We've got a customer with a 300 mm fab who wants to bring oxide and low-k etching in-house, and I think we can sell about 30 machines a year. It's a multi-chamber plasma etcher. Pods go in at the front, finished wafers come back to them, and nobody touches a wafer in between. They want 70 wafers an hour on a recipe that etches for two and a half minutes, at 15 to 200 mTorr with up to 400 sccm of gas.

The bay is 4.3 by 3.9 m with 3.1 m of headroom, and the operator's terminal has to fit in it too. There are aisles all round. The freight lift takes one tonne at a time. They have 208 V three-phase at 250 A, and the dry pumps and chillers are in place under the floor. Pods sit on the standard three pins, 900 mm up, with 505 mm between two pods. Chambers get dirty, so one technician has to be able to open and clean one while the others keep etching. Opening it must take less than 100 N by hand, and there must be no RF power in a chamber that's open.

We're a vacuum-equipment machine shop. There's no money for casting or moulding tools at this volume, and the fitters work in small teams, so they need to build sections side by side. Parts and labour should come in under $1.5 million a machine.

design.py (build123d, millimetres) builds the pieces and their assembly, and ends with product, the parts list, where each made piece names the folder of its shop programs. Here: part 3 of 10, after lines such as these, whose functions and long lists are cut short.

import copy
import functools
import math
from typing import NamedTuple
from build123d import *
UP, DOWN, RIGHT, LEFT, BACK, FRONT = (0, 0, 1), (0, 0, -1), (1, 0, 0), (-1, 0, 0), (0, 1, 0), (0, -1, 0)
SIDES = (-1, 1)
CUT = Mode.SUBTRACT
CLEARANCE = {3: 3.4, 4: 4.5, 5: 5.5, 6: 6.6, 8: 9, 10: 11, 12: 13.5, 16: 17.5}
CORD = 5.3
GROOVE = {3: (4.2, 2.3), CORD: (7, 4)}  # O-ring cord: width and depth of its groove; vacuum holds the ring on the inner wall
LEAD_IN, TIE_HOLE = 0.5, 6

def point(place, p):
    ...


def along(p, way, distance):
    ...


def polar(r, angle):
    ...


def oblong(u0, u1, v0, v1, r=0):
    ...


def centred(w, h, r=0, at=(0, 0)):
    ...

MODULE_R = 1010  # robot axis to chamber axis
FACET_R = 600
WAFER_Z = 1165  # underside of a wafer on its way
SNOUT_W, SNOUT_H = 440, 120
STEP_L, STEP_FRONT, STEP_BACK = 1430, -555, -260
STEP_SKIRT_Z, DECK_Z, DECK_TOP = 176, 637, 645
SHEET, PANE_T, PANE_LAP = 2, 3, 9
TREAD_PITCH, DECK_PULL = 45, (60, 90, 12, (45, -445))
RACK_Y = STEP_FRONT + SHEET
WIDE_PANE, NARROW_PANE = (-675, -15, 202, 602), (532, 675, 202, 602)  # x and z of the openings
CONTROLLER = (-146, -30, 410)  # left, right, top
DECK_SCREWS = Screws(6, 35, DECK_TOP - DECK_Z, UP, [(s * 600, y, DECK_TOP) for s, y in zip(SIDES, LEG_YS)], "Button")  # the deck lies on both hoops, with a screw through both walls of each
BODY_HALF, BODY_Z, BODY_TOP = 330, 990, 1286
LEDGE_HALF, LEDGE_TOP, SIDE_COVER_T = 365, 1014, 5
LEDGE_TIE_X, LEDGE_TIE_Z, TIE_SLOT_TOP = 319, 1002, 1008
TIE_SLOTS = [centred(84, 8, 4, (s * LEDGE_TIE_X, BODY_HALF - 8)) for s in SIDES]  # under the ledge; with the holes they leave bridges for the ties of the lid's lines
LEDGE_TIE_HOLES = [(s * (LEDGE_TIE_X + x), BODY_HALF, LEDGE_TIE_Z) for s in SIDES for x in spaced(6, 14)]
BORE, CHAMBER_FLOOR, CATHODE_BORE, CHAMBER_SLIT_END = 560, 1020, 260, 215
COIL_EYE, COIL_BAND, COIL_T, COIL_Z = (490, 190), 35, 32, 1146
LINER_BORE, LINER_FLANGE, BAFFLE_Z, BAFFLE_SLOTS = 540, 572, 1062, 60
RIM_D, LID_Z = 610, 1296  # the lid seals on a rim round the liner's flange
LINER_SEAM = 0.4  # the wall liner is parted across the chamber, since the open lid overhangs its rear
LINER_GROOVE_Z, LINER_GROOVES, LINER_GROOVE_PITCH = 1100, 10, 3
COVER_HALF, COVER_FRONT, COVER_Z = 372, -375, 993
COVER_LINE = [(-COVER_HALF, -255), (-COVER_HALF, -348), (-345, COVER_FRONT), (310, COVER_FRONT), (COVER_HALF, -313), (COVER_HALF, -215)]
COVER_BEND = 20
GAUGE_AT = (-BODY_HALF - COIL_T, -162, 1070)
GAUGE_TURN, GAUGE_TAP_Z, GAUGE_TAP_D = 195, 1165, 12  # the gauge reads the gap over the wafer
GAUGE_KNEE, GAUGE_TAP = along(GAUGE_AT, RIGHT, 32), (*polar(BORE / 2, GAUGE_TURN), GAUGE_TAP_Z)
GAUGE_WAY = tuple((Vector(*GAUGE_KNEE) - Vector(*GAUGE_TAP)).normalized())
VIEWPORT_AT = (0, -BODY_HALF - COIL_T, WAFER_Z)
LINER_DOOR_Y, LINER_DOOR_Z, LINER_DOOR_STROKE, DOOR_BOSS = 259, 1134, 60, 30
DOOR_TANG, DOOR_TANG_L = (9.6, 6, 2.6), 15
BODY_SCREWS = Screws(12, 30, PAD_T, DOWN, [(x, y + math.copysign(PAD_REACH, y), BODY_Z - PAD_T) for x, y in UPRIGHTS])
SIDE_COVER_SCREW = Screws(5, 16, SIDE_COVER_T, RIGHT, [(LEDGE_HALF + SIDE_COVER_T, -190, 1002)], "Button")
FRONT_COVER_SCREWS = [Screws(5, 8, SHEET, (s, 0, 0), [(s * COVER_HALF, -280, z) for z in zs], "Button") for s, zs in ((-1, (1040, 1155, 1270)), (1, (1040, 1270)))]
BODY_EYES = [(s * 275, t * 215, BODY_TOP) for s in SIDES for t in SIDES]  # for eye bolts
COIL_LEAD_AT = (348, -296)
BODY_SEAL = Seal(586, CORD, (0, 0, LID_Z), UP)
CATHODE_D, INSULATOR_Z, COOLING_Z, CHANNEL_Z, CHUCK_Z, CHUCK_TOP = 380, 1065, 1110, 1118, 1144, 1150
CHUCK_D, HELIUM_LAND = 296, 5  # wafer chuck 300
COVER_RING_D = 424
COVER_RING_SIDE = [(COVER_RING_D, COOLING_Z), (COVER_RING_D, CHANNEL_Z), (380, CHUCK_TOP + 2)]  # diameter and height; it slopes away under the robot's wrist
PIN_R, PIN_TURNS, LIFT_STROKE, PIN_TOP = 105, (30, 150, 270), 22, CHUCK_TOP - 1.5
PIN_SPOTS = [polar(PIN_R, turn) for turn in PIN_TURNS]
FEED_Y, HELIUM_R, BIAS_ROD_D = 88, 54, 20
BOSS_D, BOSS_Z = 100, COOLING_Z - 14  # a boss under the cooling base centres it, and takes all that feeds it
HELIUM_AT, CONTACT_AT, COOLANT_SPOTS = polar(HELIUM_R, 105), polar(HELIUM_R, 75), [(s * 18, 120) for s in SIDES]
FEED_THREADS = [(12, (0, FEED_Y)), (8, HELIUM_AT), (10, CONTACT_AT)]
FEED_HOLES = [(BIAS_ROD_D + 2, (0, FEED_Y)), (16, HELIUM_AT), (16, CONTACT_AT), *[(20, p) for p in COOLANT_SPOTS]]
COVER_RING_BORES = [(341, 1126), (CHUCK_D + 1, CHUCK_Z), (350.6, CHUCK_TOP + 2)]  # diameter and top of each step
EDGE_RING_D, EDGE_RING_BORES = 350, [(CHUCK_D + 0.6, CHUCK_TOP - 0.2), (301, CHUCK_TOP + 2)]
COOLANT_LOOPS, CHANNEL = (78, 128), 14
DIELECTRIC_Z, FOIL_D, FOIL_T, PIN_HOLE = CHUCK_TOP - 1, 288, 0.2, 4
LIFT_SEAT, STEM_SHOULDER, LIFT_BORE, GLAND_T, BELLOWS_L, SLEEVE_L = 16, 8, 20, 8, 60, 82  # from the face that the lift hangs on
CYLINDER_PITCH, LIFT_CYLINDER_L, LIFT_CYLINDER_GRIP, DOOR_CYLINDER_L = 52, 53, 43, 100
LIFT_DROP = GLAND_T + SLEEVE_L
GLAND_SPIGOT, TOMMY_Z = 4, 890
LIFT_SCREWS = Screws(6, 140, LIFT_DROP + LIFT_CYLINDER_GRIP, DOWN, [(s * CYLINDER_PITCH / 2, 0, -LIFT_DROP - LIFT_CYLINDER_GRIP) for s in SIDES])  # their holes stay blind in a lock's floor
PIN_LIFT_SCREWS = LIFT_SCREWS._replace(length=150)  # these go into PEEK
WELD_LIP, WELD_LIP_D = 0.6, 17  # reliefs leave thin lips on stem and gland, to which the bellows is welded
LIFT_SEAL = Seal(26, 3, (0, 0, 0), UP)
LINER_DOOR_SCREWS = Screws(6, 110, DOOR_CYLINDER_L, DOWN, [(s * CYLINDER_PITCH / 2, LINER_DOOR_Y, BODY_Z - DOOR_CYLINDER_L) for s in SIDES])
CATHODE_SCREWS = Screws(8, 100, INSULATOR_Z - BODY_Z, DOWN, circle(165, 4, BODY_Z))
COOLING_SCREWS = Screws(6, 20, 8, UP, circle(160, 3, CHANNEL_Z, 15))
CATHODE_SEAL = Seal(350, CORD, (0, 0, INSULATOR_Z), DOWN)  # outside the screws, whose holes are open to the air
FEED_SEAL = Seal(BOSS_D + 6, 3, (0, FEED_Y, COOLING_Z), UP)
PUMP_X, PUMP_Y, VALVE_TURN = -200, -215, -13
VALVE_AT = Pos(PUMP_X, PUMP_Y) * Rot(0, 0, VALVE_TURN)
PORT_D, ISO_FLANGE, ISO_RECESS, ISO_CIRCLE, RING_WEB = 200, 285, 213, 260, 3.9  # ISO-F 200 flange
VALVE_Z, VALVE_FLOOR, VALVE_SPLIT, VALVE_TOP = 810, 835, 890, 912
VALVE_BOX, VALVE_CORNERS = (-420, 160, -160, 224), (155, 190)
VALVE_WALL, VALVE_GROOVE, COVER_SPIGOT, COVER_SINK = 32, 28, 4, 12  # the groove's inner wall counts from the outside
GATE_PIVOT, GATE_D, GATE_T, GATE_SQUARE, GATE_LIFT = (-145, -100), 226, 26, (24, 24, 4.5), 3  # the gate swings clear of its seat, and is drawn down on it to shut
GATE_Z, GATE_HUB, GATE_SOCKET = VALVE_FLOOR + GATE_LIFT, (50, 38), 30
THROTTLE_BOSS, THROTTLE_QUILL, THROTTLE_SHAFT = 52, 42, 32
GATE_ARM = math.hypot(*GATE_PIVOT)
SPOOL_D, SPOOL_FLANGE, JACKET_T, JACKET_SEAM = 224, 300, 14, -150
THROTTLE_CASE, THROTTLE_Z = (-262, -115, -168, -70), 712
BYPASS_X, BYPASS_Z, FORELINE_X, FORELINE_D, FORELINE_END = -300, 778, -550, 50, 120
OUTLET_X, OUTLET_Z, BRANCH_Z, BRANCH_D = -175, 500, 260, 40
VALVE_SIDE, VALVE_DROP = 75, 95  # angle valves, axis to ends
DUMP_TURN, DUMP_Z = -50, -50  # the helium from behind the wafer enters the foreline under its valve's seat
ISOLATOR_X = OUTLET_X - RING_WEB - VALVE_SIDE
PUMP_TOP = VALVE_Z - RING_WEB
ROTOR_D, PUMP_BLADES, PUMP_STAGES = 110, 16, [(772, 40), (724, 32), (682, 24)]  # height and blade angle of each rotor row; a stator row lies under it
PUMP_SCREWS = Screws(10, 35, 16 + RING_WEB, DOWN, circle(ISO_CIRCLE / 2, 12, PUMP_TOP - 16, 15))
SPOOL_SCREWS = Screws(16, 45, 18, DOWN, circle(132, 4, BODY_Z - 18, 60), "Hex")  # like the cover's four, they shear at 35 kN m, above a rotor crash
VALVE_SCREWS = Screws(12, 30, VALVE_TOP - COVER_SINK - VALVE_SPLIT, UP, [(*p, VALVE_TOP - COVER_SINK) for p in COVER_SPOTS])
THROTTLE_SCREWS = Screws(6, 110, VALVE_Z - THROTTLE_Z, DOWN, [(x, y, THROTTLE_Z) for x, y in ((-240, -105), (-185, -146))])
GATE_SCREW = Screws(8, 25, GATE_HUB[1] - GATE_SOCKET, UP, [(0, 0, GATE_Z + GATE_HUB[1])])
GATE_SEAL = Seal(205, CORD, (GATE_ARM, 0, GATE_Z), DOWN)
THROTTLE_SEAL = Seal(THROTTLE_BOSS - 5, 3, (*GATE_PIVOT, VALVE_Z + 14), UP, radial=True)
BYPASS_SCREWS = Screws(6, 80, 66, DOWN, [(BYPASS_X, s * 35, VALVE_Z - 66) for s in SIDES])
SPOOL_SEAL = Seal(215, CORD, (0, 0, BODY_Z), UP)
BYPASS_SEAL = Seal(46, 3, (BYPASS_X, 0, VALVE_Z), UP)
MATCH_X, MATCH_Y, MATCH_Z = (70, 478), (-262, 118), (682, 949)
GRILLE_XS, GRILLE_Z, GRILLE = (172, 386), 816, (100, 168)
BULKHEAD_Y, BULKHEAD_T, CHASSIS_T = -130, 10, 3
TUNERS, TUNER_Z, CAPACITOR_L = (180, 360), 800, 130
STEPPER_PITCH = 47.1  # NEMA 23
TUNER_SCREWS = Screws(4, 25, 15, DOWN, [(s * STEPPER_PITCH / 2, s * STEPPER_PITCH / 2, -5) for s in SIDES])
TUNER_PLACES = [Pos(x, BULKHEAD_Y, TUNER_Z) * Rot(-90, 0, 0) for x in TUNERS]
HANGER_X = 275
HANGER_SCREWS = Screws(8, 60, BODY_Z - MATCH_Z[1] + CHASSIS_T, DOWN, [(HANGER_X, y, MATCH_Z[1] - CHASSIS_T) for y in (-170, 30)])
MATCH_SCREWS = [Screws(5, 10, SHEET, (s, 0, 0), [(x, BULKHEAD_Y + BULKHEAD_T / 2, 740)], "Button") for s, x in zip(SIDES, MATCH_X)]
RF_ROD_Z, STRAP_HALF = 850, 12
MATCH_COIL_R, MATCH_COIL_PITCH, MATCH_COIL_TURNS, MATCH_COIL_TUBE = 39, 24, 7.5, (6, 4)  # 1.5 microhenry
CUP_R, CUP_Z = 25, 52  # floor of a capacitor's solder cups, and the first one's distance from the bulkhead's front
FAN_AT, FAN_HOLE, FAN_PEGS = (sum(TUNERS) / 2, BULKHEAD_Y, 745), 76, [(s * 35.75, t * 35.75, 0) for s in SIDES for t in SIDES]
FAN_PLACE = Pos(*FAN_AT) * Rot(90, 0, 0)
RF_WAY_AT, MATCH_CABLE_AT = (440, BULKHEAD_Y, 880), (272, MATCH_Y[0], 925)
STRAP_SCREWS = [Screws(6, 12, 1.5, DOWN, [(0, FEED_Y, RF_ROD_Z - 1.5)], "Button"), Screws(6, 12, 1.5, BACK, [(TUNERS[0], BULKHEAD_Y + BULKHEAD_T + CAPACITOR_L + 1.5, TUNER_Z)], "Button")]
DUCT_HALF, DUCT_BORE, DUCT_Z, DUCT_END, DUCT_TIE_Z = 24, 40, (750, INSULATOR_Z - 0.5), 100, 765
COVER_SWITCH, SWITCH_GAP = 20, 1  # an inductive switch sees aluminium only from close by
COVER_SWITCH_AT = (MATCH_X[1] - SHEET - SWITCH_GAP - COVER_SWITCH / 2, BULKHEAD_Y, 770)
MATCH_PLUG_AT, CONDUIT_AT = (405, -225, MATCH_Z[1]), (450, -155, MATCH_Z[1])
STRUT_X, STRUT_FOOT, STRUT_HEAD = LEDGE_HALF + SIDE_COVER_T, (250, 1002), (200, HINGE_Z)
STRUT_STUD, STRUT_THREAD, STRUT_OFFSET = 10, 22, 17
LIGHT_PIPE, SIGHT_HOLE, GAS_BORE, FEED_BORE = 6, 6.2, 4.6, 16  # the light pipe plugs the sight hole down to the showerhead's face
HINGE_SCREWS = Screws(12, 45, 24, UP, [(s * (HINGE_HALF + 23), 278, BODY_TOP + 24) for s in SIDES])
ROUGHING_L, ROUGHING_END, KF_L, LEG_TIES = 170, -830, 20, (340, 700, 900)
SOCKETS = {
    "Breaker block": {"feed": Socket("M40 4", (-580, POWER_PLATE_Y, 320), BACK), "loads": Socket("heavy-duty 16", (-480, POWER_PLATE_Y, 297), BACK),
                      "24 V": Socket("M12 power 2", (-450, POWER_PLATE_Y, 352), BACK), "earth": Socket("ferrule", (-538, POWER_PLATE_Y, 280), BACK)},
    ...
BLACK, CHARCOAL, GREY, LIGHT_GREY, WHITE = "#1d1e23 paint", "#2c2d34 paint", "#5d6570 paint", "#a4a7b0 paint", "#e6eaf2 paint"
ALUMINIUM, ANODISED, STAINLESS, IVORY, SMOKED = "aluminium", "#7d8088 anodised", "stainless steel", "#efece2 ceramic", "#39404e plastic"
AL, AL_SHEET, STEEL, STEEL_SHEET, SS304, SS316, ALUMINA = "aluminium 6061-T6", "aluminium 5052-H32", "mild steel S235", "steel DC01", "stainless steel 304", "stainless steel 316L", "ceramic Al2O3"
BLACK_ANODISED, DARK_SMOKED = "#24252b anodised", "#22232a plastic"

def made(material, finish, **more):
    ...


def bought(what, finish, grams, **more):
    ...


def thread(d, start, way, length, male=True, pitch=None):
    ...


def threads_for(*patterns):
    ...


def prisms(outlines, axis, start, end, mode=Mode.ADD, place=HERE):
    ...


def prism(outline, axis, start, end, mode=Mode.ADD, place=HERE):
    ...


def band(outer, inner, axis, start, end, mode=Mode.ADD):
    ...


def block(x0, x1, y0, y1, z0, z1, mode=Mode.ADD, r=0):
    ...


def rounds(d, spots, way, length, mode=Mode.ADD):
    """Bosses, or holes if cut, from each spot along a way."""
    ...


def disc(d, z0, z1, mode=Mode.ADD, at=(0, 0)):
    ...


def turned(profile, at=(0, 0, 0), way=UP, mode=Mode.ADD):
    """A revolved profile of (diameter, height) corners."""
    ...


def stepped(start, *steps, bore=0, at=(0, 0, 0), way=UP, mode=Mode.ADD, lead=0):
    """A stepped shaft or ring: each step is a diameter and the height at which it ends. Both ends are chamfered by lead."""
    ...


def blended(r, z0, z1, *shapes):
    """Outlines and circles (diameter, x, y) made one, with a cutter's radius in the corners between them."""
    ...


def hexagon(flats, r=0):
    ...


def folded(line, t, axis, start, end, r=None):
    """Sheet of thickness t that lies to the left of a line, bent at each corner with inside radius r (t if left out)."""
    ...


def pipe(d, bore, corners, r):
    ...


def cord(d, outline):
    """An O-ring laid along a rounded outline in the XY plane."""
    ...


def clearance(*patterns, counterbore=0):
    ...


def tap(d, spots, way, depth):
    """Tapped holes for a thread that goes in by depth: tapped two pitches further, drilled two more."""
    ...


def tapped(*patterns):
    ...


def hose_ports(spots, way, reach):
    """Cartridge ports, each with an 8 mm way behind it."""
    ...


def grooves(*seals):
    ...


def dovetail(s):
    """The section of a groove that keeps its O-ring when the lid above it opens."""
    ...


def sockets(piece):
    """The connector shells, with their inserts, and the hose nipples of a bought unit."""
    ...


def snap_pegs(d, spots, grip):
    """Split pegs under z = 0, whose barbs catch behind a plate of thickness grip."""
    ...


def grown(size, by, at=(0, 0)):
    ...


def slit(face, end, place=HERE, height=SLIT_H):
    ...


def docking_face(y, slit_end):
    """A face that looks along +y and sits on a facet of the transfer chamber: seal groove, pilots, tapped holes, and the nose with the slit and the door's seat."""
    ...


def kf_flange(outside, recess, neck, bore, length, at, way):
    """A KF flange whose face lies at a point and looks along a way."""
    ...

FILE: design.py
@made(AL, ALUMINIUM)
def make_step_deck():
    with BuildPart() as part:
        block(-STEP_L / 2, STEP_L / 2, STEP_FRONT, STEP_BACK, DECK_Z, DECK_TOP, r=4)
        disc(320, DECK_Z, DECK_TOP, CUT, (PUMP_X, PUMP_Y))
        with Locations((0, (STEP_FRONT + STEP_BACK) / 2, DECK_TOP)), GridLocations(TREAD_PITCH, 0, STEP_L // TREAD_PITCH, 1):
            Box(12, STEP_BACK - STEP_FRONT, 3, mode=CUT)
        prism(centred(*DECK_PULL), "Z", DECK_TOP - 5, DECK_TOP, CUT)
        clearance(DECK_SCREWS)
    return part.part


def step_pane(x0, x1, z0, z1):
    prism(oblong(x0 - PANE_LAP, x1 + PANE_LAP, z0 - PANE_LAP, z1 + PANE_LAP, 3), "Y", RACK_Y, RACK_Y + PANE_T)


@made("acrylic", DARK_SMOKED)
def make_wide_pane():
    left, right, top = CONTROLLER
    with BuildPart() as part:
        step_pane(*WIDE_PANE)
        prisms([oblong(left, right, 208, top, 3), *[centred(9, 165, 4, (left - 18 - 14 * k, 295)) for k in range(4)]], "Y", RACK_Y, RACK_Y + PANE_T, CUT)
        rounds(22, [(-400, RACK_Y, z) for z in (480, 582)], BACK, PANE_T, CUT)
    return part.part


@made("acrylic", DARK_SMOKED)
def make_narrow_pane():
    with BuildPart() as part:
        step_pane(*NARROW_PANE)
    return part.part


# ---- Chamber
@made(AL, ANODISED)
def make_chamber_body():
    boss, facet = BODY_HALF + COIL_T, MODULE_R - FACET_R
    with BuildPart() as part:
        block(-BODY_HALF, BODY_HALF, -BODY_HALF, BODY_HALF, LEDGE_TOP, BODY_TOP, r=30)
        block(-LEDGE_HALF, LEDGE_HALF, -LEDGE_HALF, BODY_HALF, BODY_Z, LEDGE_TOP)
        prisms([[(s * LEDGE_HALF, -LEDGE_HALF), (s * LEDGE_HALF, -300), (s * 300, -LEDGE_HALF)] for s in SIDES], "Z", BODY_Z, LEDGE_TOP, CUT)
        for axis in "XY":
            prism(centred(COIL_EYE[0] - 0.4, COIL_EYE[1] - 0.4, 30, (0, COIL_Z)), axis, -boss, boss)
        prism(centred(SNOUT_W, SNOUT_H, 25, (0, WAFER_Z)), "Y", boss, facet)
        stepped(BODY_TOP, (RIM_D, LID_Z), bore=LINER_FLANGE + 1)
        stepped(BODY_Z, (CATHODE_BORE, INSULATOR_Z), (BORE, BODY_TOP), mode=CUT)
        stepped(CHAMBER_FLOOR, (BORE, INSULATOR_Z), bore=CATHODE_D, mode=CUT)  # the pumping channel round the cathode's pedestal
        disc(PORT_D, BODY_Z, 1090, CUT, (PUMP_X, PUMP_Y))
        docking_face(facet, CHAMBER_SLIT_END)
        turned(dovetail(BODY_SEAL), mode=CUT)
        rounds(30, [VIEWPORT_AT], BACK, 90, CUT)
        tap(48, [VIEWPORT_AT], BACK, 10)
        rounds(GAUGE_TAP_D + 0.5, [GAUGE_AT], RIGHT, 42, CUT)
        rounds(GAUGE_TAP_D, [along(GAUGE_TAP, GAUGE_WAY, -10)], GAUGE_WAY, math.dist(GAUGE_TAP, GAUGE_KNEE) + 10, CUT)
        tap(14, [GAUGE_AT], RIGHT, 12)
        disc(11, BODY_Z, CHAMBER_FLOOR, CUT, (0, LINER_DOOR_Y))
        disc(18, BODY_Z, LEDGE_TOP, CUT, COIL_LEAD_AT)
        prisms(TIE_SLOTS, "Z", BODY_Z, TIE_SLOT_TOP, CUT)
        rounds(TIE_HOLE, LEDGE_TIE_HOLES, FRONT, 6, CUT)
        tap(12, BODY_EYES, DOWN, 20)
        tapped(BODY_SCREWS, SPOOL_SCREWS.moved(VALVE_AT), HANGER_SCREWS, LINER_DOOR_SCREWS, HINGE_SCREWS)
        for s in SIDES:
            tap(STRUT_STUD, [(s * LEDGE_HALF, *STRUT_FOOT)], (-s, 0, 0), STRUT_THREAD - SIDE_COVER_T)
            tap(5, [(s * LEDGE_HALF, *SIDE_COVER_SCREW.spots[0][1:])], (-s, 0, 0), SIDE_COVER_SCREW.length - SIDE_COVER_T)
        clearance(CATHODE_SCREWS)
    return part.part


def liner_half(side):
    """The half of the wall liner that lies on one side of y = 0, grooved to hold polymer."""
    heights = [LINER_GROOVE_Z + LINER_GROOVE_PITCH * k for k in range(LINER_GROOVES)]
    ribs = [p for z in heights for p in ((LINER_BORE, z), (LINER_BORE + 2, z), (LINER_BORE + 2, z + 1), (LINER_BORE, z + 1))]
    turned([(LINER_BORE, LID_Z), (LINER_FLANGE, LID_Z), (LINER_FLANGE, BODY_TOP), (BORE - 1, BODY_TOP), (BORE - 1, BAFFLE_Z + 6), (LINER_BORE, BAFFLE_Z + 6), *ribs])
    prism(oblong(-RIM_D / 2, RIM_D / 2, *sorted((side * LINER_SEAM / 2, -side * RIM_D / 2))), "Z", BAFFLE_Z, LID_Z, CUT)


@made(AL, ANODISED)
def make_upper_liner():  # the rear half; for cleaning it is turned to the front on its flange and lifted out there
    with BuildPart() as part:
        liner_half(1)
        slit(BORE / 2, 190)
    return part.part


@made(AL, ANODISED)
def make_front_liner():  # the front half, which lifts straight out
    with BuildPart() as part:
        liner_half(-1)
        rounds(30, [(0, -260, WAFER_Z)], FRONT, 20, CUT)
        rounds(12, [GAUGE_TAP], (*polar(-1, GAUGE_TURN), 0), 20, CUT)
    return part.part


@made(AL, ANODISED)
def make_lower_liner():  # cathode sleeve with the slotted baffle that confines the plasma
    with BuildPart() as part:
        stepped(CHAMBER_FLOOR, (392, BAFFLE_Z), (BORE - 1, BAFFLE_Z + 6), (COVER_RING_D, COOLING_Z), bore=CATHODE_D + 1)
        disc(410, 1092, COOLING_Z, CUT)
        with BuildSketch(Plane.XY.offset(BAFFLE_Z)):
            with PolarLocations(240, BAFFLE_SLOTS, 97, 352):
                SlotOverall(50, 12)
        extrude(amount=6, mode=CUT)
        disc(12, BAFFLE_Z, BAFFLE_Z + 6, CUT, (0, LINER_DOOR_Y))
    return part.part


@bought("SmCo magnet ring 410 x 384 x 17, canned", STAINLESS, 2200)
def make_confinement_magnet():
    with BuildPart() as part:
        stepped(1092, (409.8, 1109), bore=384)
    return part.part


@made(AL, ANODISED)
def make_liner_door():  # keyed on its rod's tang, from which it lifts for cleaning
    with BuildPart() as part:
        with BuildSketch(Plane.XY.offset(LINER_DOOR_Z)) as shell:
            Circle(LINER_BORE / 2 - 2)
            Circle(LINER_BORE / 2 - 10, mode=CUT)
            Rectangle(360, BORE, align=(Align.CENTER, Align.MIN), mode=Mode.INTERSECT)
        extrude(amount=62)
        with BuildSketch(Plane.XY.offset(LINER_DOOR_Z)) as boss:
            add(shell.sketch_local)
            with Locations((0, LINER_DOOR_Y - 1)):
                Circle(9)
            fillet(boss.vertices().filter_by_position(Axis.X, -10, 10).group_by(Axis.Y, tol_digits=2)[-1], 11)
        extrude(amount=DOOR_BOSS)
        prism(grown(DOOR_TANG, 0.02, (0, LINER_DOOR_Y)), "Z", LINER_DOOR_Z, LINER_DOOR_Z + DOOR_TANG_L, CUT)
    return part.part


def compact_cylinder(length):
    """The case of a 25 mm air cylinder that hangs under z = 0."""
    block(-33, 33, -20, 20, -length, 0, r=6)
    disc(10.1, 4 - length, 0, CUT)
    rounds(CLEARANCE[6], [(s * CYLINDER_PITCH / 2, 0, 0) for s in SIDES], DOWN, length, CUT)
    rounds(10, [(0, 20, z) for z in (-12, 12 - length)], BACK, 10)


LINER_CYLINDER = "air cylinder 25 x 60, non-rotating, vacuum sealed, with flatted rod end and reed switches"


@bought(LINER_CYLINDER, ALUMINIUM, 520)
def make_liner_cylinder():
    with BuildPart() as part:
        compact_cylinder(DOOR_CYLINDER_L)
    return part.part


@bought(LINER_CYLINDER, STAINLESS, 130)
def make_liner_cylinder_rod():
    shoulder = LINER_DOOR_Z - BODY_Z
    with BuildPart() as part:
        disc(10, 4 - DOOR_CYLINDER_L + LINER_DOOR_STROKE, shoulder)
        prism(centred(*DOOR_TANG), "Z", shoulder, shoulder + DOOR_TANG_L)
    return part.part


@made("copper winding", "copper")
def make_side_coil():
    with BuildPart() as part:
        band(grown((*COIL_EYE, 30), COIL_BAND, (0, COIL_Z)), centred(*COIL_EYE, 30, (0, COIL_Z)), "Y", -BODY_HALF - COIL_T, -BODY_HALF)
    return part.part


@bought("sapphire viewport 30 mm, M48 x 1.5, with seal", "#101218 plastic", 120, threads=[thread(48, (0, 0, 0), DOWN, 12)])
def make_viewport():
    with BuildPart() as part:
        stepped(-12, (48, 0), (56, 9))
        disc(32, 3, 9, CUT)
    return part.part


@bought("dual capacitance manometer 1 and 1000 Torr, 24 V 10 W, stem M14 x 1.5 with seal", "#8c2030 paint", 600, threads=[thread(14, (0, 0, 0), DOWN, 12)])
def make_pressure_gauge():
    with BuildPart() as part:
        turned([(0, -12), (14, -12), (14, 0), (20, 0), (20, 18), (66, 18, 3), (66, 50), (62, 50), (62, 53), (66, 53), (66, 80, 5), (24, 80), (24, 92), (0, 92)])
        prism(hexagon(22), "Z", 10, 18)
        sockets("Pressure gauge")
    return part.part


@made(AL_SHEET, BLACK)
def make_front_cover():
    with BuildPart() as part:
        folded(COVER_LINE, SHEET, "Z", COVER_Z, BODY_TOP, r=COVER_BEND)
        rounds(58, [(0, COVER_FRONT, WAFER_Z)], BACK, SHEET, CUT)
        clearance(*FRONT_COVER_SCREWS)
    return part.part


@made(AL_SHEET, BLACK)
def make_cover_top():
    inner = RIM_D / 2 + 2
    with BuildPart() as part:
        front = [(*p, COVER_BEND + SHEET) for p in COVER_LINE[1:-1]]
        prism([(-COVER_HALF, BODY_HALF), *front, (COVER_HALF, BODY_HALF), (inner, BODY_HALF), (inner, -inner, 150), (-inner, -inner, 150), (-inner, BODY_HALF)], "Z", BODY_TOP, BODY_TOP + SHEET)
    return part.part


@made(STEEL, BLACK)
def make_side_cover():  # thick enough to screen the next chamber from the coils
    with BuildPart() as part:
        prism(oblong(-298, BODY_HALF, COVER_Z, BODY_TOP - 1, 3), "X", 0, SIDE_COVER_T)
        for d, spots in ((5, FRONT_COVER_SCREWS[0].spots), (CLEARANCE[5], SIDE_COVER_SCREW.spots), (CLEARANCE[STRUT_STUD], [(0, *STRUT_FOOT)]), (22, [GAUGE_AT])):
            rounds(d, [(0, y, z) for _, y, z in spots], RIGHT, SIDE_COVER_T, CUT)
    return part.part


# ---- Cathode
def pin_holes(z0, z1):
    rounds(PIN_HOLE, [(*p, z0) for p in PIN_SPOTS], UP, z1 - z0, CUT)


@made("PEEK", "#b9a98c plastic")
def make_cathode_insulator():
    with BuildPart() as part:
        stepped(INSULATOR_Z, (CATHODE_D, COOLING_Z), bore=LIFT_BORE)
        with BuildSketch(Plane.XY.offset(COOLING_Z)):
            Circle(20)
            with PolarLocations(PIN_R / 2, 3, PIN_TURNS[0]):
                SlotCenterToCenter(PIN_R, 16)
        extrude(amount=INSULATOR_Z + LIFT_SEAT - 1 - COOLING_Z, mode=CUT)
        disc(BOSS_D + 0.15, BOSS_Z - 1, COOLING_Z, CUT, (0, FEED_Y))
        for d, spot in FEED_HOLES:
            disc(d, INSULATOR_Z, BOSS_Z, CUT, spot)
        grooves(FEED_SEAL, CATHODE_SEAL)
        tapped(CATHODE_SCREWS, COOLING_SCREWS, PIN_LIFT_SCREWS.moved(Pos(0, 0, INSULATOR_Z)))
    return part.part


@made(AL, ANODISED, threads=[thread(12, (0, FEED_Y, BOSS_Z), UP, CHANNEL_Z - BOSS_Z, male=False)])
def make_cooling_base():  # tapped for the bias rod, the helium hose, the chuck's contact and the coolant hoses' push-in cartridges
    with BuildPart() as part:
        disc(340, COOLING_Z, CHANNEL_Z)
        disc(BOSS_D, BOSS_Z, COOLING_Z, at=(0, FEED_Y))
        pin_holes(COOLING_Z, CHANNEL_Z)
        for d, spot in FEED_THREADS:
            disc(d, BOSS_Z, CHANNEL_Z, CUT, spot)
        hose_ports([(*p, BOSS_Z) for p in COOLANT_SPOTS], UP, CHANNEL_Z - BOSS_Z)
        clearance(COOLING_SCREWS)
    return part.part


@made(AL, ANODISED)
def make_cooling_plate():  # two coolant loops between one inlet and one outlet
    x = COOLANT_SPOTS[1][0]
    inner, outer = [math.sqrt(r ** 2 - x ** 2) for r in COOLANT_LOOPS]
    with BuildPart() as part:
        disc(CHUCK_D, CHANNEL_Z, CHUCK_Z)
        with BuildSketch(Plane.XY.offset(CHANNEL_Z)):
            for r, y in zip(COOLANT_LOOPS, (inner, outer)):
                SlotArc(Edge.make_three_point_arc((-x, y), (0, -r), (x, y)), CHANNEL)
            with Locations(*[(s * x, (inner + outer) / 2) for s in SIDES]):
                SlotCenterToCenter(outer - inner, CHANNEL + 2, rotation=90)
        extrude(amount=CHANNEL, mode=CUT)
        pin_holes(CHANNEL_Z, CHUCK_Z)
        disc(4, CHANNEL_Z, CHUCK_Z, CUT, HELIUM_AT)
        disc(8.2, CHANNEL_Z, CHUCK_Z, CUT, CONTACT_AT)
    return part.part


def electrode_outline(gap):
    """The chuck's electrode keeps clear of the rim and of each hole."""
    with BuildSketch(Plane.XY.offset(DIELECTRIC_Z)) as foil:
        Circle(FOIL_D / 2 + gap)
        with Locations(*PIN_SPOTS, HELIUM_AT):
            Circle(5 - gap, mode=CUT)
    return foil.sketch


@made(ALUMINA, IVORY)
def make_chuck_base():  # insulates the electrode from the cooling plate
    with BuildPart() as part:
        disc(CHUCK_D, CHUCK_Z, DIELECTRIC_Z)
        extrude(electrode_outline(0.3), -FOIL_T, mode=CUT)
        pin_holes(CHUCK_Z, DIELECTRIC_Z)
        disc(1.5, CHUCK_Z, DIELECTRIC_Z, CUT, HELIUM_AT)
        disc(4, CHUCK_Z, DIELECTRIC_Z, CUT, CONTACT_AT)
    return part.part


@made("molybdenum", "molybdenum")
def make_chuck_electrode():  # buried 1 mm under the wafer
    with BuildPart() as part:
        extrude(electrode_outline(0), -FOIL_T)
    return part.part


@bought("spring contact 5 kV in a PEEK sleeve, with RF filter and high-voltage jack, M10", "#b9a98c plastic", 35, threads=[thread(10, (0, 0, BOSS_Z), UP, 15)])
def make_chuck_contact():
    with BuildPart() as part:
        stepped(INSULATOR_Z - 10, (14, BOSS_Z), (10, BOSS_Z + 15), (8, CHUCK_Z - 0.2), (3, DIELECTRIC_Z - FOIL_T))
        sockets("Chuck contact")
    return part.part


@made(ALUMINA, IVORY)
def make_chuck():  # the dielectric over the electrode, with helium grooves inside the sealing land
    edge = CHUCK_D / 2 - HELIUM_LAND
    with BuildPart() as part:
        disc(CHUCK_D, DIELECTRIC_Z, CHUCK_TOP)
        with BuildSketch(Plane.XY.offset(CHUCK_TOP)):
            for r in (edge - 1, HELIUM_R):
                Circle(r + 1)
                Circle(r - 1, mode=CUT)
            with PolarLocations((edge - 1 + HELIUM_R) / 2, 6):
                Rectangle(edge - 1 - HELIUM_R, 2)
        extrude(amount=-0.2, mode=CUT)
        pin_holes(DIELECTRIC_Z, CHUCK_TOP)
        disc(1.5, DIELECTRIC_Z, CHUCK_TOP, CUT, HELIUM_AT)
    return part.part


@made("quartz glass", "clear")
def make_cover_ring():
    with BuildPart() as part:
        turned([(0, COOLING_Z), *COVER_RING_SIDE, (0, CHUCK_TOP + 2)])
        stepped(COOLING_Z, *COVER_RING_BORES, mode=CUT)
    return part.part


@made("crystal silicon", "#565b66 plastic")
def make_edge_ring():  # wafer pocket 300
    with BuildPart() as part:
        disc(EDGE_RING_D, CHUCK_Z, CHUCK_TOP + 2)
        stepped(CHUCK_Z, *EDGE_RING_BORES, mode=CUT)
    return part.part


@made("copper", "silver", threads=[thread(12, (0, 0, BOSS_Z), UP, 20)])
def make_bias_rod():  # tightened by a bar through its cross hole
    with BuildPart() as part:
        stepped(RF_ROD_Z, (BIAS_ROD_D, BOSS_Z), (9.5, BOSS_Z + 2.5), (12, BOSS_Z + 20), lead=1)
        rounds(6, [(-BIAS_ROD_D / 2, 0, TOMMY_Z)], RIGHT, BIAS_ROD_D, CUT)
        tap(6, [(0, 0, RF_ROD_Z)], UP, 11)
    return part.part

# ---- Wafer lift; z = 0 is the face that it hangs on
@made(SS316, STAINLESS)
def make_lift_gland():
    with BuildPart() as part:
        stepped(-GLAND_T, (68, 0), (LIFT_BORE - 0.05, GLAND_SPIGOT), bore=14, lead=LEAD_IN)
        stepped(-GLAND_T, (WELD_LIP_D + 7, 1.5 - GLAND_T), bore=WELD_LIP_D, mode=CUT)
        grooves(LIFT_SEAL)
        clearance(LIFT_SCREWS)
    return part.part


@made(SS316, STAINLESS)
def make_lift_bellows():  # edge-welded leaves, drawn as their envelope
    with BuildPart() as part:
        stepped(0, (32, BELLOWS_L), bore=16)
    return part.part


@made(SS316, STAINLESS, threads=[thread(6, (0, 0, STEM_SHOULDER), UP, 13.5)])
def make_lift_stem():
    foot = -GLAND_T - BELLOWS_L
    with BuildPart() as part:
        stepped(foot - 18, (32, foot), (10, STEM_SHOULDER), (4.5, STEM_SHOULDER + 2), (6, STEM_SHOULDER + 13.5), lead=0.8)
        stepped(foot - WELD_LIP - 2, (34, foot - WELD_LIP), bore=28, mode=CUT)
        tap(8, [(0, 0, foot - 18)], UP, 10)
    return part.part


@made(AL, ALUMINIUM)
def make_lift_sleeve():
    with BuildPart() as part:
        stepped(-LIFT_DROP, (68, -GLAND_T), bore=36, lead=LEAD_IN)
        clearance(LIFT_SCREWS)
    return part.part


LIFT_CYLINDER = "air cylinder 25 x 22, non-rotating, with reed switches"


@bought(LIFT_CYLINDER, ALUMINIUM, 300)
def make_lift_cylinder():
    with BuildPart() as part:
        compact_cylinder(LIFT_CYLINDER_L)
        clearance(LIFT_SCREWS.moved(Pos(0, 0, LIFT_DROP)), counterbore=LIFT_CYLINDER_L - LIFT_CYLINDER_GRIP)
    return part.part


@bought(LIFT_CYLINDER, STAINLESS, 50, threads=[thread(8, (0, 0, 4), UP, 10)])
def make_lift_cylinder_rod():
    with BuildPart() as part:
        stepped(4 - LIFT_CYLINDER_L, (10, 4), (8, 14))
    return part.part


def lift_hub():
    disc(LIFT_BORE - 2, STEM_SHOULDER, LIFT_SEAT)
    disc(6, STEM_SHOULDER, LIFT_SEAT + 6, CUT)


HUB_THREAD = thread(6, (0, 0, STEM_SHOULDER), UP, LIFT_SEAT + 6 - STEM_SHOULDER, male=False)


@made("PEEK", "#b9a98c plastic", threads=[HUB_THREAD])
def make_lift_spider():
    with BuildPart() as part:
        arms = [[(*point(Rot(0, 0, turn), (x, y, 0))[:2], r) for x, y, r in oblong(0, PIN_R + 6, -6, 6, 5)] for turn in PIN_TURNS]
        blended(7, LIFT_SEAT, LIFT_SEAT + 6, (28, 0, 0), *arms)
        lift_hub()
        rounds(3.05, [(*p, LIFT_SEAT + 1) for p in PIN_SPOTS], UP, 5, CUT)
    return part.part


@made(ALUMINA, IVORY)
def make_lift_pin():
    with BuildPart() as part:
        disc(3, LIFT_SEAT + 1, PIN_TOP - INSULATOR_Z)
    return part.part


# ---- Pendulum valve, pump and foreline
def valve_outline(inset):
    (x0, x1, y0, y1), (front, back) = VALVE_BOX, VALVE_CORNERS
    return [(x0 + inset, y0 + inset, front - inset), (x1 - inset, y0 + inset, front - inset), (x1 - inset, y1 - inset, back - inset), (x0 + inset, y1 - inset, back - inset)]


@made(AL, ALUMINIUM)
def make_valve_housing():
    with BuildPart() as part:
        prism(valve_outline(0), "Z", VALVE_Z, VALVE_SPLIT)
        prism(valve_outline(VALVE_WALL), "Z", VALVE_FLOOR, VALVE_SPLIT, CUT)
        band(valve_outline(VALVE_GROOVE - GROOVE[CORD][0]), valve_outline(VALVE_GROOVE), "Z", VALVE_SPLIT - GROOVE[CORD][1], VALVE_SPLIT, CUT)
        stepped(VALVE_Z, (ISO_RECESS, VALVE_Z + 4.5), (PORT_D, VALVE_FLOOR), mode=CUT)
        disc(THROTTLE_BOSS, VALVE_Z, VALVE_FLOOR, CUT, GATE_PIVOT)
        disc(40, VALVE_Z, VALVE_FLOOR, CUT, (BYPASS_X, 0))
        tapped(PUMP_SCREWS, VALVE_SCREWS, THROTTLE_SCREWS, BYPASS_SCREWS)
    return part.part


@bought("O-ring FKM 460 x 5.3", "black rubber", 60, material="rubber FKM")
def make_valve_seal():
    with BuildPart() as part:
        cord(CORD, valve_outline(VALVE_GROOVE - CORD / 2))
    return part.part


@made(AL, BLACK_ANODISED)
def make_valve_cover():
    with BuildPart() as part:
        prism(valve_outline(0), "Z", VALVE_SPLIT, VALVE_TOP)
        prism(valve_outline(VALVE_WALL + 0.1), "Z", VALVE_SPLIT - COVER_SPIGOT, VALVE_SPLIT)  # keys it to the housing
        disc(PORT_D, VALVE_SPLIT - COVER_SPIGOT, VALVE_TOP, CUT)
        clearance(VALVE_SCREWS, counterbore=COVER_SINK)
    return part.part


@made(AL, BLACK_ANODISED)
def make_pump_spool():
    with BuildPart() as part:
        stepped(VALVE_TOP, (SPOOL_D, BODY_Z - SPOOL_SCREWS.grip), (SPOOL_FLANGE, BODY_Z), bore=PORT_D)
        grooves(SPOOL_SEAL)
        clearance(SPOOL_SCREWS)
    return part.part


def flatted(d, flat, z0, z1, mode=Mode.ADD):
    """A shaft end or its seat: round, with one flat toward +x."""
    with BuildSketch(Plane.XY.offset(z0)) as section:
        Circle(d / 2)
        with Locations((flat + d / 2, 0)):
            Rectangle(d, d, mode=CUT)
    extrude(section.sketch, z1 - z0, mode=mode)


@made(AL, ANODISED)
def make_valve_gate():  # raised, it throttles; drawn down, it seals the running pump off, and the air of a vented chamber presses it on
    hub, height = GATE_HUB
    with BuildPart() as part:
        blended(12, GATE_Z, GATE_Z + GATE_T, (GATE_D, GATE_ARM, 0), [(0, -22), (GATE_ARM, -80), (GATE_ARM, 80), (0, 22)], (hub, 0, 0))
        disc(hub, GATE_Z, GATE_Z + height)
        prism(grown(GATE_SQUARE, 0.02), "Z", GATE_Z, GATE_Z + GATE_SOCKET, CUT)
        grooves(GATE_SEAL)
        clearance(GATE_SCREW)
    return part.part


THROTTLE_DRIVE = "rotary and linear stepper actuator 24 V 40 W: 12 N m, and 3 mm at 1500 N, self-locking, with encoders and vacuum shaft seal"


@bought(THROTTLE_DRIVE, ALUMINIUM, 3600)
def make_throttle_drive():
    with BuildPart() as part:
        prism([(x, y, r) for (x, y, _), r in zip(oblong(*THROTTLE_CASE), (10, 10, 30, 10))], "Z", THROTTLE_Z, VALVE_Z)
        stepped(VALVE_Z - 2, (THROTTLE_BOSS - 0.1, VALVE_FLOOR - 1), at=(*GATE_PIVOT, 0), lead=1)
        grooves(THROTTLE_SEAL)
        disc(THROTTLE_QUILL + 0.1, VALVE_Z - 80 - GATE_LIFT, VALVE_FLOOR, CUT, GATE_PIVOT)
        stepped(0, (70, 10), (20, 18), at=(-195, THROTTLE_CASE[2], 760), way=FRONT)
        sockets("Throttle drive")
        clearance(THROTTLE_SCREWS)
    return part.part


@bought(THROTTLE_DRIVE, STAINLESS, 520)
def make_throttle_quill():
    with BuildPart() as part:
        disc(THROTTLE_QUILL, VALVE_Z - 80, VALVE_FLOOR - 1)
        disc(THROTTLE_SHAFT + 0.1, VALVE_Z - 70, VALVE_FLOOR, CUT)
    return part.part


@bought(THROTTLE_DRIVE, STAINLESS, 730, threads=threads_for(GATE_SCREW))
def make_throttle_shaft():
    with BuildPart() as part:
        disc(THROTTLE_SHAFT, VALVE_Z - 70, GATE_Z)
        prism(centred(*GATE_SQUARE), "Z", GATE_Z, GATE_Z + GATE_SOCKET)
        tapped(GATE_SCREW)
    return part.part


@bought("silicone heater jacket 208 V 150 W with thermostat and thermal fuse, self-adhesive", "#3a3c45 rubber", 700, material="silicone")
def make_port_jacket():  # slit toward the bonnet, so that it goes round the spool
    with BuildPart() as part:
        prism(valve_outline(-JACKET_T), "Z", VALVE_Z + 2, VALVE_TOP + 12)
        fillet(part.edges().group_by(Axis.Z)[-1], 10)
        rounds(26, [(*polar(165, -12), 885)], (*polar(1, -12), 0), 16)
        prism(valve_outline(0), "Z", VALVE_Z, VALVE_TOP, CUT)
        block(-500, JACKET_SEAM + 2, -300, 300, VALVE_Z, BODY_Z, CUT)
        disc(SPOOL_D + 2, VALVE_TOP, BODY_Z, CUT)
        block(JACKET_SEAM, 0, -1, 1, VALVE_TOP, BODY_Z, CUT)
    return part.part


@bought("silicone heater cap 208 V 200 W with thermostat and thermal fuse, self-adhesive", "#474b55 rubber", 1300, material="silicone")
def make_bonnet_jacket():
    with BuildPart() as part:
        prism(valve_outline(-JACKET_T - 4), "Z", VALVE_Z + 2, VALVE_TOP + 26)
        fillet(part.edges().group_by(Axis.Z)[-1], 14)
        block(JACKET_SEAM, 300, -300, 300, VALVE_Z, BODY_Z, CUT)
        prism(valve_outline(0), "Z", VALVE_Z, VALVE_TOP, CUT)
    return part.part


@bought("ISO200 centring ring with FKM O-ring", "#30323a plastic", 190)
def make_pump_ring():
    with BuildPart() as part:
        stepped(-2, (ISO_RECESS - 0.3, 0), (232, RING_WEB), (ISO_RECESS - 0.3, RING_WEB + 2), bore=206)
    return part.part


def blade_row(root_d, tip_d, z, angle):
    with Locations((0, 0, z)), PolarLocations((root_d + tip_d) / 4, PUMP_BLADES, 180 / PUMP_BLADES):
        Box((tip_d - root_d) / 2, 20, 1.5, rotation=(angle, 0, 0))


@bought("turbomolecular pump 1300 L/s on magnetic bearings, ISO-F 200 inlet, KF40 outlet", STAINLESS, 42000)
def make_turbopump():  # its rotor is drawn as one with the case
    with BuildPart() as part:
        jacket = [(250, 560), (280, 560, 4), (280, 596), (274, 596), (274, 604), (280, 604), (280, 712, 8), (240, 728, 8)]
        turned([(0, 450), (250, 450, 8), *jacket, (240, PUMP_TOP - 16), (ISO_FLANGE, PUMP_TOP - 16), (ISO_FLANGE, PUMP_TOP), (0, PUMP_TOP)])
        kf_flange(55, 41.2, 44, 38, 65, (OUTLET_X, 0, OUTLET_Z), LEFT)
        rotor = [(150, 475), (150, 530), (200, 530), (200, 635), (ROTOR_D, 645), (ROTOR_D, PUMP_TOP - 20, 4), (0, PUMP_TOP - 12)]  # its skirt is the drag stage
        turned([(0, PUMP_TOP), (ISO_RECESS, PUMP_TOP), (ISO_RECESS, 475), *rotor], mode=CUT)
        for z, angle in PUMP_STAGES:
            blade_row(ROTOR_D - 10, ISO_RECESS - 6, z, angle)
            blade_row(ROTOR_D + 4, ISO_RECESS + 6, z - 22, -angle)
        rounds(38, [(OUTLET_X, 0, OUTLET_Z)], RIGHT, 85, CUT)
        sockets("Turbopump")
        clearance(PUMP_SCREWS)
    return part.part


@bought("KF40 centring ring with FKM O-ring", STAINLESS, 20)
def make_outlet_ring():
    with BuildPart() as part:
        stepped(-2, (41, 0), (52, RING_WEB), (41, RING_WEB + 2), bore=38)
    return part.part


@bought("KF40 hinged clamp with wing nut", STAINLESS, 40)
def make_outlet_clamp_jaw():  # two jaws are one clamp; its hinge and wing nut are left out
    with BuildPart() as part:
        turned([(47, -7.6), (63, -5.5), (63, 5.5), (47, 7.6), (47, 6.02), (60, 4.28), (60, -4.28), (47, -6.02)])
        prisms([oblong(s * 31, s * 44, 0, 8) for s in SIDES], "Z", -5, 5)
        block(-50, 50, -50, 0, -10, 10, CUT)
    return part.part


def angle_valve(outlet):
    turned([(0, -VALVE_DROP), (outlet, -VALVE_DROP), (outlet, -70), (100, -70, 8), (100, 70, 8), (84, 70), (84, 120, 20), (0, 120)])
    disc(outlet - 4, -VALVE_DROP, 30, CUT)


@bought("pneumatic angle valve DN50, heated, normally shut, weld ends", CHARCOAL, 2600, material=SS304)
def make_bypass_valve():
    with BuildPart() as part:
        rounds(FORELINE_D, [(30, 0, 0)], RIGHT, VALVE_SIDE - 30)
        angle_valve(FORELINE_D)
        sockets("Bypass valve")
        rounds(40, [(0, 0, 0)], RIGHT, VALVE_SIDE, CUT)
    return part.part


@bought("pneumatic angle valve DN40, heated, normally shut, KF40 and weld end, 1/4 side port", CHARCOAL, 2300, material=SS304)
def make_foreline_valve():
    with BuildPart() as part:
        kf_flange(55, 41.2, 44, 32, 40, (VALVE_SIDE, 0, 0), RIGHT)
        angle_valve(BRANCH_D)
        sockets("Foreline valve")
        rounds(32, [(0, 0, 0)], RIGHT, VALVE_SIDE, CUT)
        rounds(GAS_BORE, [(0, 0, DUMP_Z)], SOCKETS["Foreline valve"]["dump"].out, VALVE_SIDE, CUT)
    return part.part


@made(SS304, STAINLESS)
def make_bypass_block():
    with BuildPart() as part:
        block(BYPASS_X - 32, BYPASS_X + 32, -44, 44, VALVE_Z - 66, VALVE_Z, r=4)
        disc(40, BYPASS_Z - 22, VALVE_Z, CUT, (BYPASS_X, 0))
        rounds(36, [(BYPASS_X, 0, BYPASS_Z)], LEFT, 32, CUT)
        grooves(BYPASS_SEAL)
        clearance(BYPASS_SCREWS)
    return part.part


@made(SS304, STAINLESS)
def make_bypass_tube():
    with BuildPart() as part:
        stepped(FORELINE_X + VALVE_SIDE, (FORELINE_D, BYPASS_X - 32), bore=FORELINE_D - 4, at=(0, 0, BYPASS_Z), way=RIGHT)
    return part.part


@made(SS304, STAINLESS)
def make_foreline():
    with BuildPart() as part:
        stepped(FORELINE_END, (FORELINE_D, BYPASS_Z - VALVE_DROP), bore=FORELINE_D - 4)
        rounds(BRANCH_D + 0.2, [(0, 0, BRANCH_Z)], RIGHT, FORELINE_D, CUT)
    return part.part


@bought("flexible elbow DN40 with a formed bellows 150 long, weld ends", STAINLESS, 620, material=SS304)
def make_foreline_branch():  # gives 3 mm each way, so that the valve finds the pump's outlet
    ridges = [(d, 60 + 10 * k + step) for k in range(15) for d, step in ((BRANCH_D + 12, 5), (BRANCH_D + 1, 10))]
    with BuildPart() as part:
        pipe(BRANCH_D, BRANCH_D - 4, [(ISOLATOR_X, 0, OUTLET_Z - VALVE_DROP), (ISOLATOR_X, 0, BRANCH_Z), (FORELINE_X + 13, 0, BRANCH_Z)], 2 * BRANCH_D)
        stepped(60, *ridges, bore=BRANCH_D - 2, at=(FORELINE_X, 0, BRANCH_Z), way=RIGHT)
    return part.part


@made(SS304, STAINLESS)
def make_foreline_flange():  # KF50 flange toward the dry pump under the floor
    with BuildPart() as part:
        kf_flange(75, 52.2, FORELINE_D + 4, FORELINE_D - 4, KF_L, (0, 0, -KF_L), DOWN)
    return part.part


# ---- Bias match
MATCH_INSIDE = (MATCH_X[0] + SHEET, MATCH_X[1] - SHEET)


@made(AL_SHEET, LIGHT_GREY)
def make_match_chassis():
    (front, back), (bottom, top) = MATCH_Y, MATCH_Z
    with BuildPart() as part:
        folded([(back, bottom + CHASSIS_T), (back, top), (front, top), (front, bottom + CHASSIS_T)], CHASSIS_T, "X", MATCH_INSIDE[0] + 0.5, MATCH_INSIDE[1] - 0.5)
        with Locations(*[(x, front, GRILLE_Z) for x in GRILLE_XS]), Locations(Plane.XZ), GridLocations(GRILLE[0] / 12, GRILLE[1] / 3, 12, 3):
            Box(5, GRILLE[1] / 3 - 3, 2 * CHASSIS_T, mode=CUT)
        with Locations((FAN_AT[0], back, GRILLE_Z)), Locations(Plane.XZ), GridLocations(10, GRILLE[1] / 3, 12, 3):  # the fan's outlet
            Box(5, GRILLE[1] / 3 - 4, 2 * CHASSIS_T, mode=CUT)
        clearance(HANGER_SCREWS)
        rounds(22, [MATCH_CABLE_AT], BACK, CHASSIS_T, CUT)
        rounds(29, [MATCH_PLUG_AT], DOWN, CHASSIS_T, CUT)
        rounds(20, [CONDUIT_AT], DOWN, CHASSIS_T, CUT)
    return part.part


@made(AL, ALUMINIUM)
def make_match_bulkhead():
    with BuildPart() as part:
        prism(oblong(*MATCH_INSIDE, MATCH_Z[0] + CHASSIS_T, MATCH_Z[1] - CHASSIS_T, 3), "Y", BULKHEAD_Y, BULKHEAD_Y + BULKHEAD_T)
        rounds(38.8, [(x, BULKHEAD_Y, TUNER_Z) for x in TUNERS], BACK, BULKHEAD_T, CUT)
        rounds(FAN_HOLE, [FAN_AT], BACK, BULKHEAD_T, CUT)
        rounds(4.5, [point(FAN_PLACE, p) for p in FAN_PEGS], BACK, BULKHEAD_T, CUT)
        rounds(30, [RF_WAY_AT], BACK, BULKHEAD_T, CUT)
        clearance(*[TUNER_SCREWS.moved(place) for place in TUNER_PLACES])
        tapped(*MATCH_SCREWS)
        tap(6, [COVER_SWITCH_AT], BACK, BULKHEAD_T)
    return part.part


@made(AL, ALUMINIUM)
def make_match_hanger():  # the wide RF return to the chamber
    with BuildPart() as part:
        block(HANGER_X - 30, HANGER_X + 30, -195, 55, MATCH_Z[1], BODY_Z)
        clearance(HANGER_SCREWS)
    return part.part


@made(AL_SHEET, LIGHT_GREY)
def make_match_cover():
    (left, right), (bottom, top) = MATCH_X, MATCH_Z
    with BuildPart() as part:
        folded([(left, top), (left, bottom), (right, bottom), (right, top)], SHEET, "Y", *MATCH_Y)
        prism(oblong(FEED_Y - DUCT_HALF - 0.5, MATCH_Y[1], RF_ROD_Z - DUCT_HALF - 0.5, RF_ROD_Z + DUCT_HALF + 0.5), "X", left, left + SHEET, CUT)
        clearance(*MATCH_SCREWS)
    return part.part


@bought("inductive safety switch 24 V, block form, stud M6", "black plastic", 45, threads=[thread(6, (0, 0, 0), DOWN, 9)])
def make_cover_switch():  # sees the side of the match's cover
    with BuildPart() as part:
        prism(centred(COVER_SWITCH, COVER_SWITCH, 3), "Z", 0, 32)
        disc(6, -9, 0)
    return part.part


STEPPER = "stepper motor NEMA 23, 24 V 2 A, 1 N m, with multi-turn absolute encoder on the fieldbus"


@bought(STEPPER, "black plastic", 680)
def make_stepper():
    with BuildPart() as part:
        prism(centred(56.4, 56.4, 4), "Z", -5, 0)
        stepped(-60, (54, -5), (38.1, 1.6))
        disc(6.4, -30, 1.6, CUT)
        rounds(5, [(s * STEPPER_PITCH / 2, t * STEPPER_PITCH / 2, 0) for s in SIDES for t in SIDES], DOWN, 5, CUT)
    return part.part


@bought(STEPPER, STAINLESS, 13)
def make_stepper_shaft():
    with BuildPart() as part:
        disc(6.35, -30, 10)
        flatted(6.35, 2.6, 10, 24)
    return part.part


CAPACITOR = "variable vacuum capacitor 50 to 1000 pF 5 kV, 10 turns, insulated flange, solder cups and drive socket"
CAPACITOR_TERMINAL = STRAP_SCREWS[1].moved(TUNER_PLACES[0].inverse())


@bought(CAPACITOR, "copper", 1100, threads=threads_for(TUNER_SCREWS, CAPACITOR_TERMINAL))
def make_vacuum_capacitor():
    with BuildPart() as part:
        stepped(BULKHEAD_T, (80, 26), (56, 45), (70, 60), (64, 120), (70, BULKHEAD_T + CAPACITOR_L))
        stepped(BULKHEAD_T, (14.1, 28), (8.1, 80), mode=CUT)
        rounds(MATCH_COIL_TUBE[0] + 0.2, [(0, -CUP_R, z) for z in (CUP_Z, CUP_Z + 2 * MATCH_COIL_R)], FRONT, 12, CUT)
        tapped(TUNER_SCREWS, CAPACITOR_TERMINAL)
    return part.part


@bought(CAPACITOR, "brass", 40)
def make_capacitor_screw():
    with BuildPart() as part:
        stepped(BULKHEAD_T, (14, 28), (8, 80))
        flatted(6.38, 2.62, BULKHEAD_T, 25, CUT)
    return part.part


@made("copper", "silver")
def make_bias_strap():
    y, x = BULKHEAD_Y + BULKHEAD_T + CAPACITOR_L, TUNERS[0]
    with BuildPart() as part:
        folded([(FEED_Y + STRAP_HALF, RF_ROD_Z), (y, RF_ROD_Z), (y, TUNER_Z - STRAP_HALF)], 1.5, "X", x - STRAP_HALF, x + STRAP_HALF)
        block(-STRAP_HALF, x, FEED_Y - STRAP_HALF, FEED_Y + STRAP_HALF, RF_ROD_Z - 1.5, RF_ROD_Z)
        clearance(*STRAP_SCREWS)
    return part.part


COIL_START, COIL_LEG = (TUNERS[0], BULKHEAD_Y + CUP_Z, TUNER_Z + CUP_R), 60


@made("copper", "silver")
def make_match_coil():  # in series from the load capacitor's live end to the tune capacitor
    knee, (outside, inside) = along(COIL_START, UP, COIL_LEG), MATCH_COIL_TUBE
    helix = Plane(along(knee, BACK, MATCH_COIL_R), x_dir=FRONT, z_dir=RIGHT) * Edge.make_helix(MATCH_COIL_PITCH, MATCH_COIL_PITCH * MATCH_COIL_TURNS, MATCH_COIL_R, lefthand=True)
    with BuildPart() as part:
        with BuildSketch(Plane(knee)):
            Circle(outside / 2)
            Circle(inside / 2, mode=CUT)
        sweep(path=helix, is_frenet=True)
        for end in (0, 1):
            stepped(0, (outside, COIL_LEG), bore=inside, at=tuple(helix @ end), way=DOWN)
    return part.part


@bought("fan 80 x 80 x 25, 24 V 3 W, with snap-in mounts", "black plastic", 90, material="PA6")
def make_match_fan():
    with BuildPart() as part:
        prism(centred(80, 80, 4), "Z", 0, 25)
        stepped(0, (FAN_HOLE, 25), bore=34, mode=CUT)
        with Locations((0, 0, 12.5)), PolarLocations(27, 7):
            Box(23, 1.5, 22, rotation=(40, 0, 0))
        snap_pegs(4.5, FAN_PEGS, BULKHEAD_T)
    return part.part


DUCT_SIDE = [(-DUCT_HALF, DUCT_Z[0]), (DUCT_HALF, DUCT_Z[0]), (DUCT_HALF, RF_ROD_Z - DUCT_HALF, 10), (DUCT_END, RF_ROD_Z - DUCT_HALF), (DUCT_END, RF_ROD_Z + DUCT_HALF),
             (DUCT_HALF, RF_ROD_Z + DUCT_HALF, 10), (DUCT_HALF, DUCT_Z[1]), (-DUCT_HALF, DUCT_Z[1])]
DUCT_PAD = oblong(MATCH_INSIDE[0] + 1, DUCT_END, RF_ROD_Z - DUCT_HALF, RF_ROD_Z + DUCT_HALF)
DUCT_WAYS = [(DUCT_BORE, (0, FEED_Y, DUCT_Z[1]), DOWN, DUCT_Z[1] - RF_ROD_Z + DUCT_BORE / 2), (DUCT_BORE - 2, (DUCT_END, FEED_Y, RF_ROD_Z), LEFT, DUCT_END),
             (11, (0, FEED_Y, DUCT_Z[0]), UP, RF_ROD_Z - DUCT_Z[0]), *[(TIE_HOLE, along((0, FEED_Y, DUCT_TIE_Z), way, -DUCT_HALF), way, 2 * DUCT_HALF) for way in (RIGHT, BACK)]]


@made(AL, LIGHT_GREY)
def make_feed_duct():  # the earthed outer conductor, closed from the match to the insulator; the strap's screw goes in by a long 11 mm hole
    with BuildPart() as part:
        prism(DUCT_SIDE, "Y", FEED_Y - DUCT_HALF, FEED_Y + DUCT_HALF)
        prism(DUCT_PAD, "Y", FEED_Y + DUCT_HALF, MATCH_Y[1] - CHASSIS_T)
        for d, at, way, depth in DUCT_WAYS:
            rounds(d, [at], way, depth, CUT)
        turned([(0, 0), (DUCT_BORE, 0), (0, -0.3 * DUCT_BORE)], at=(0, FEED_Y, RF_ROD_Z - DUCT_BORE / 2), mode=CUT)  # the drill's point
    return part.part


@bought("7-16 elbow jack, stem M29 x 1", "nickel", 260, threads=[thread(29, (0, 0, 0), DOWN, 8, pitch=1)])
def make_match_jack():
    with BuildPart() as part:
        stepped(-8, (29, 0), (44, 14), (28, 62))
        rounds(26, [(0, 0, 44)], RIGHT, 32)
        sockets("Match jack")
    return part.part


@made(AL, ALUMINIUM)
def make_lid_conduit():  # lets the match breathe clean air from above the cover
    with BuildPart() as part:
        stepped(0, (25, LID_Z - MATCH_Z[1]), bore=20)
    return part.part
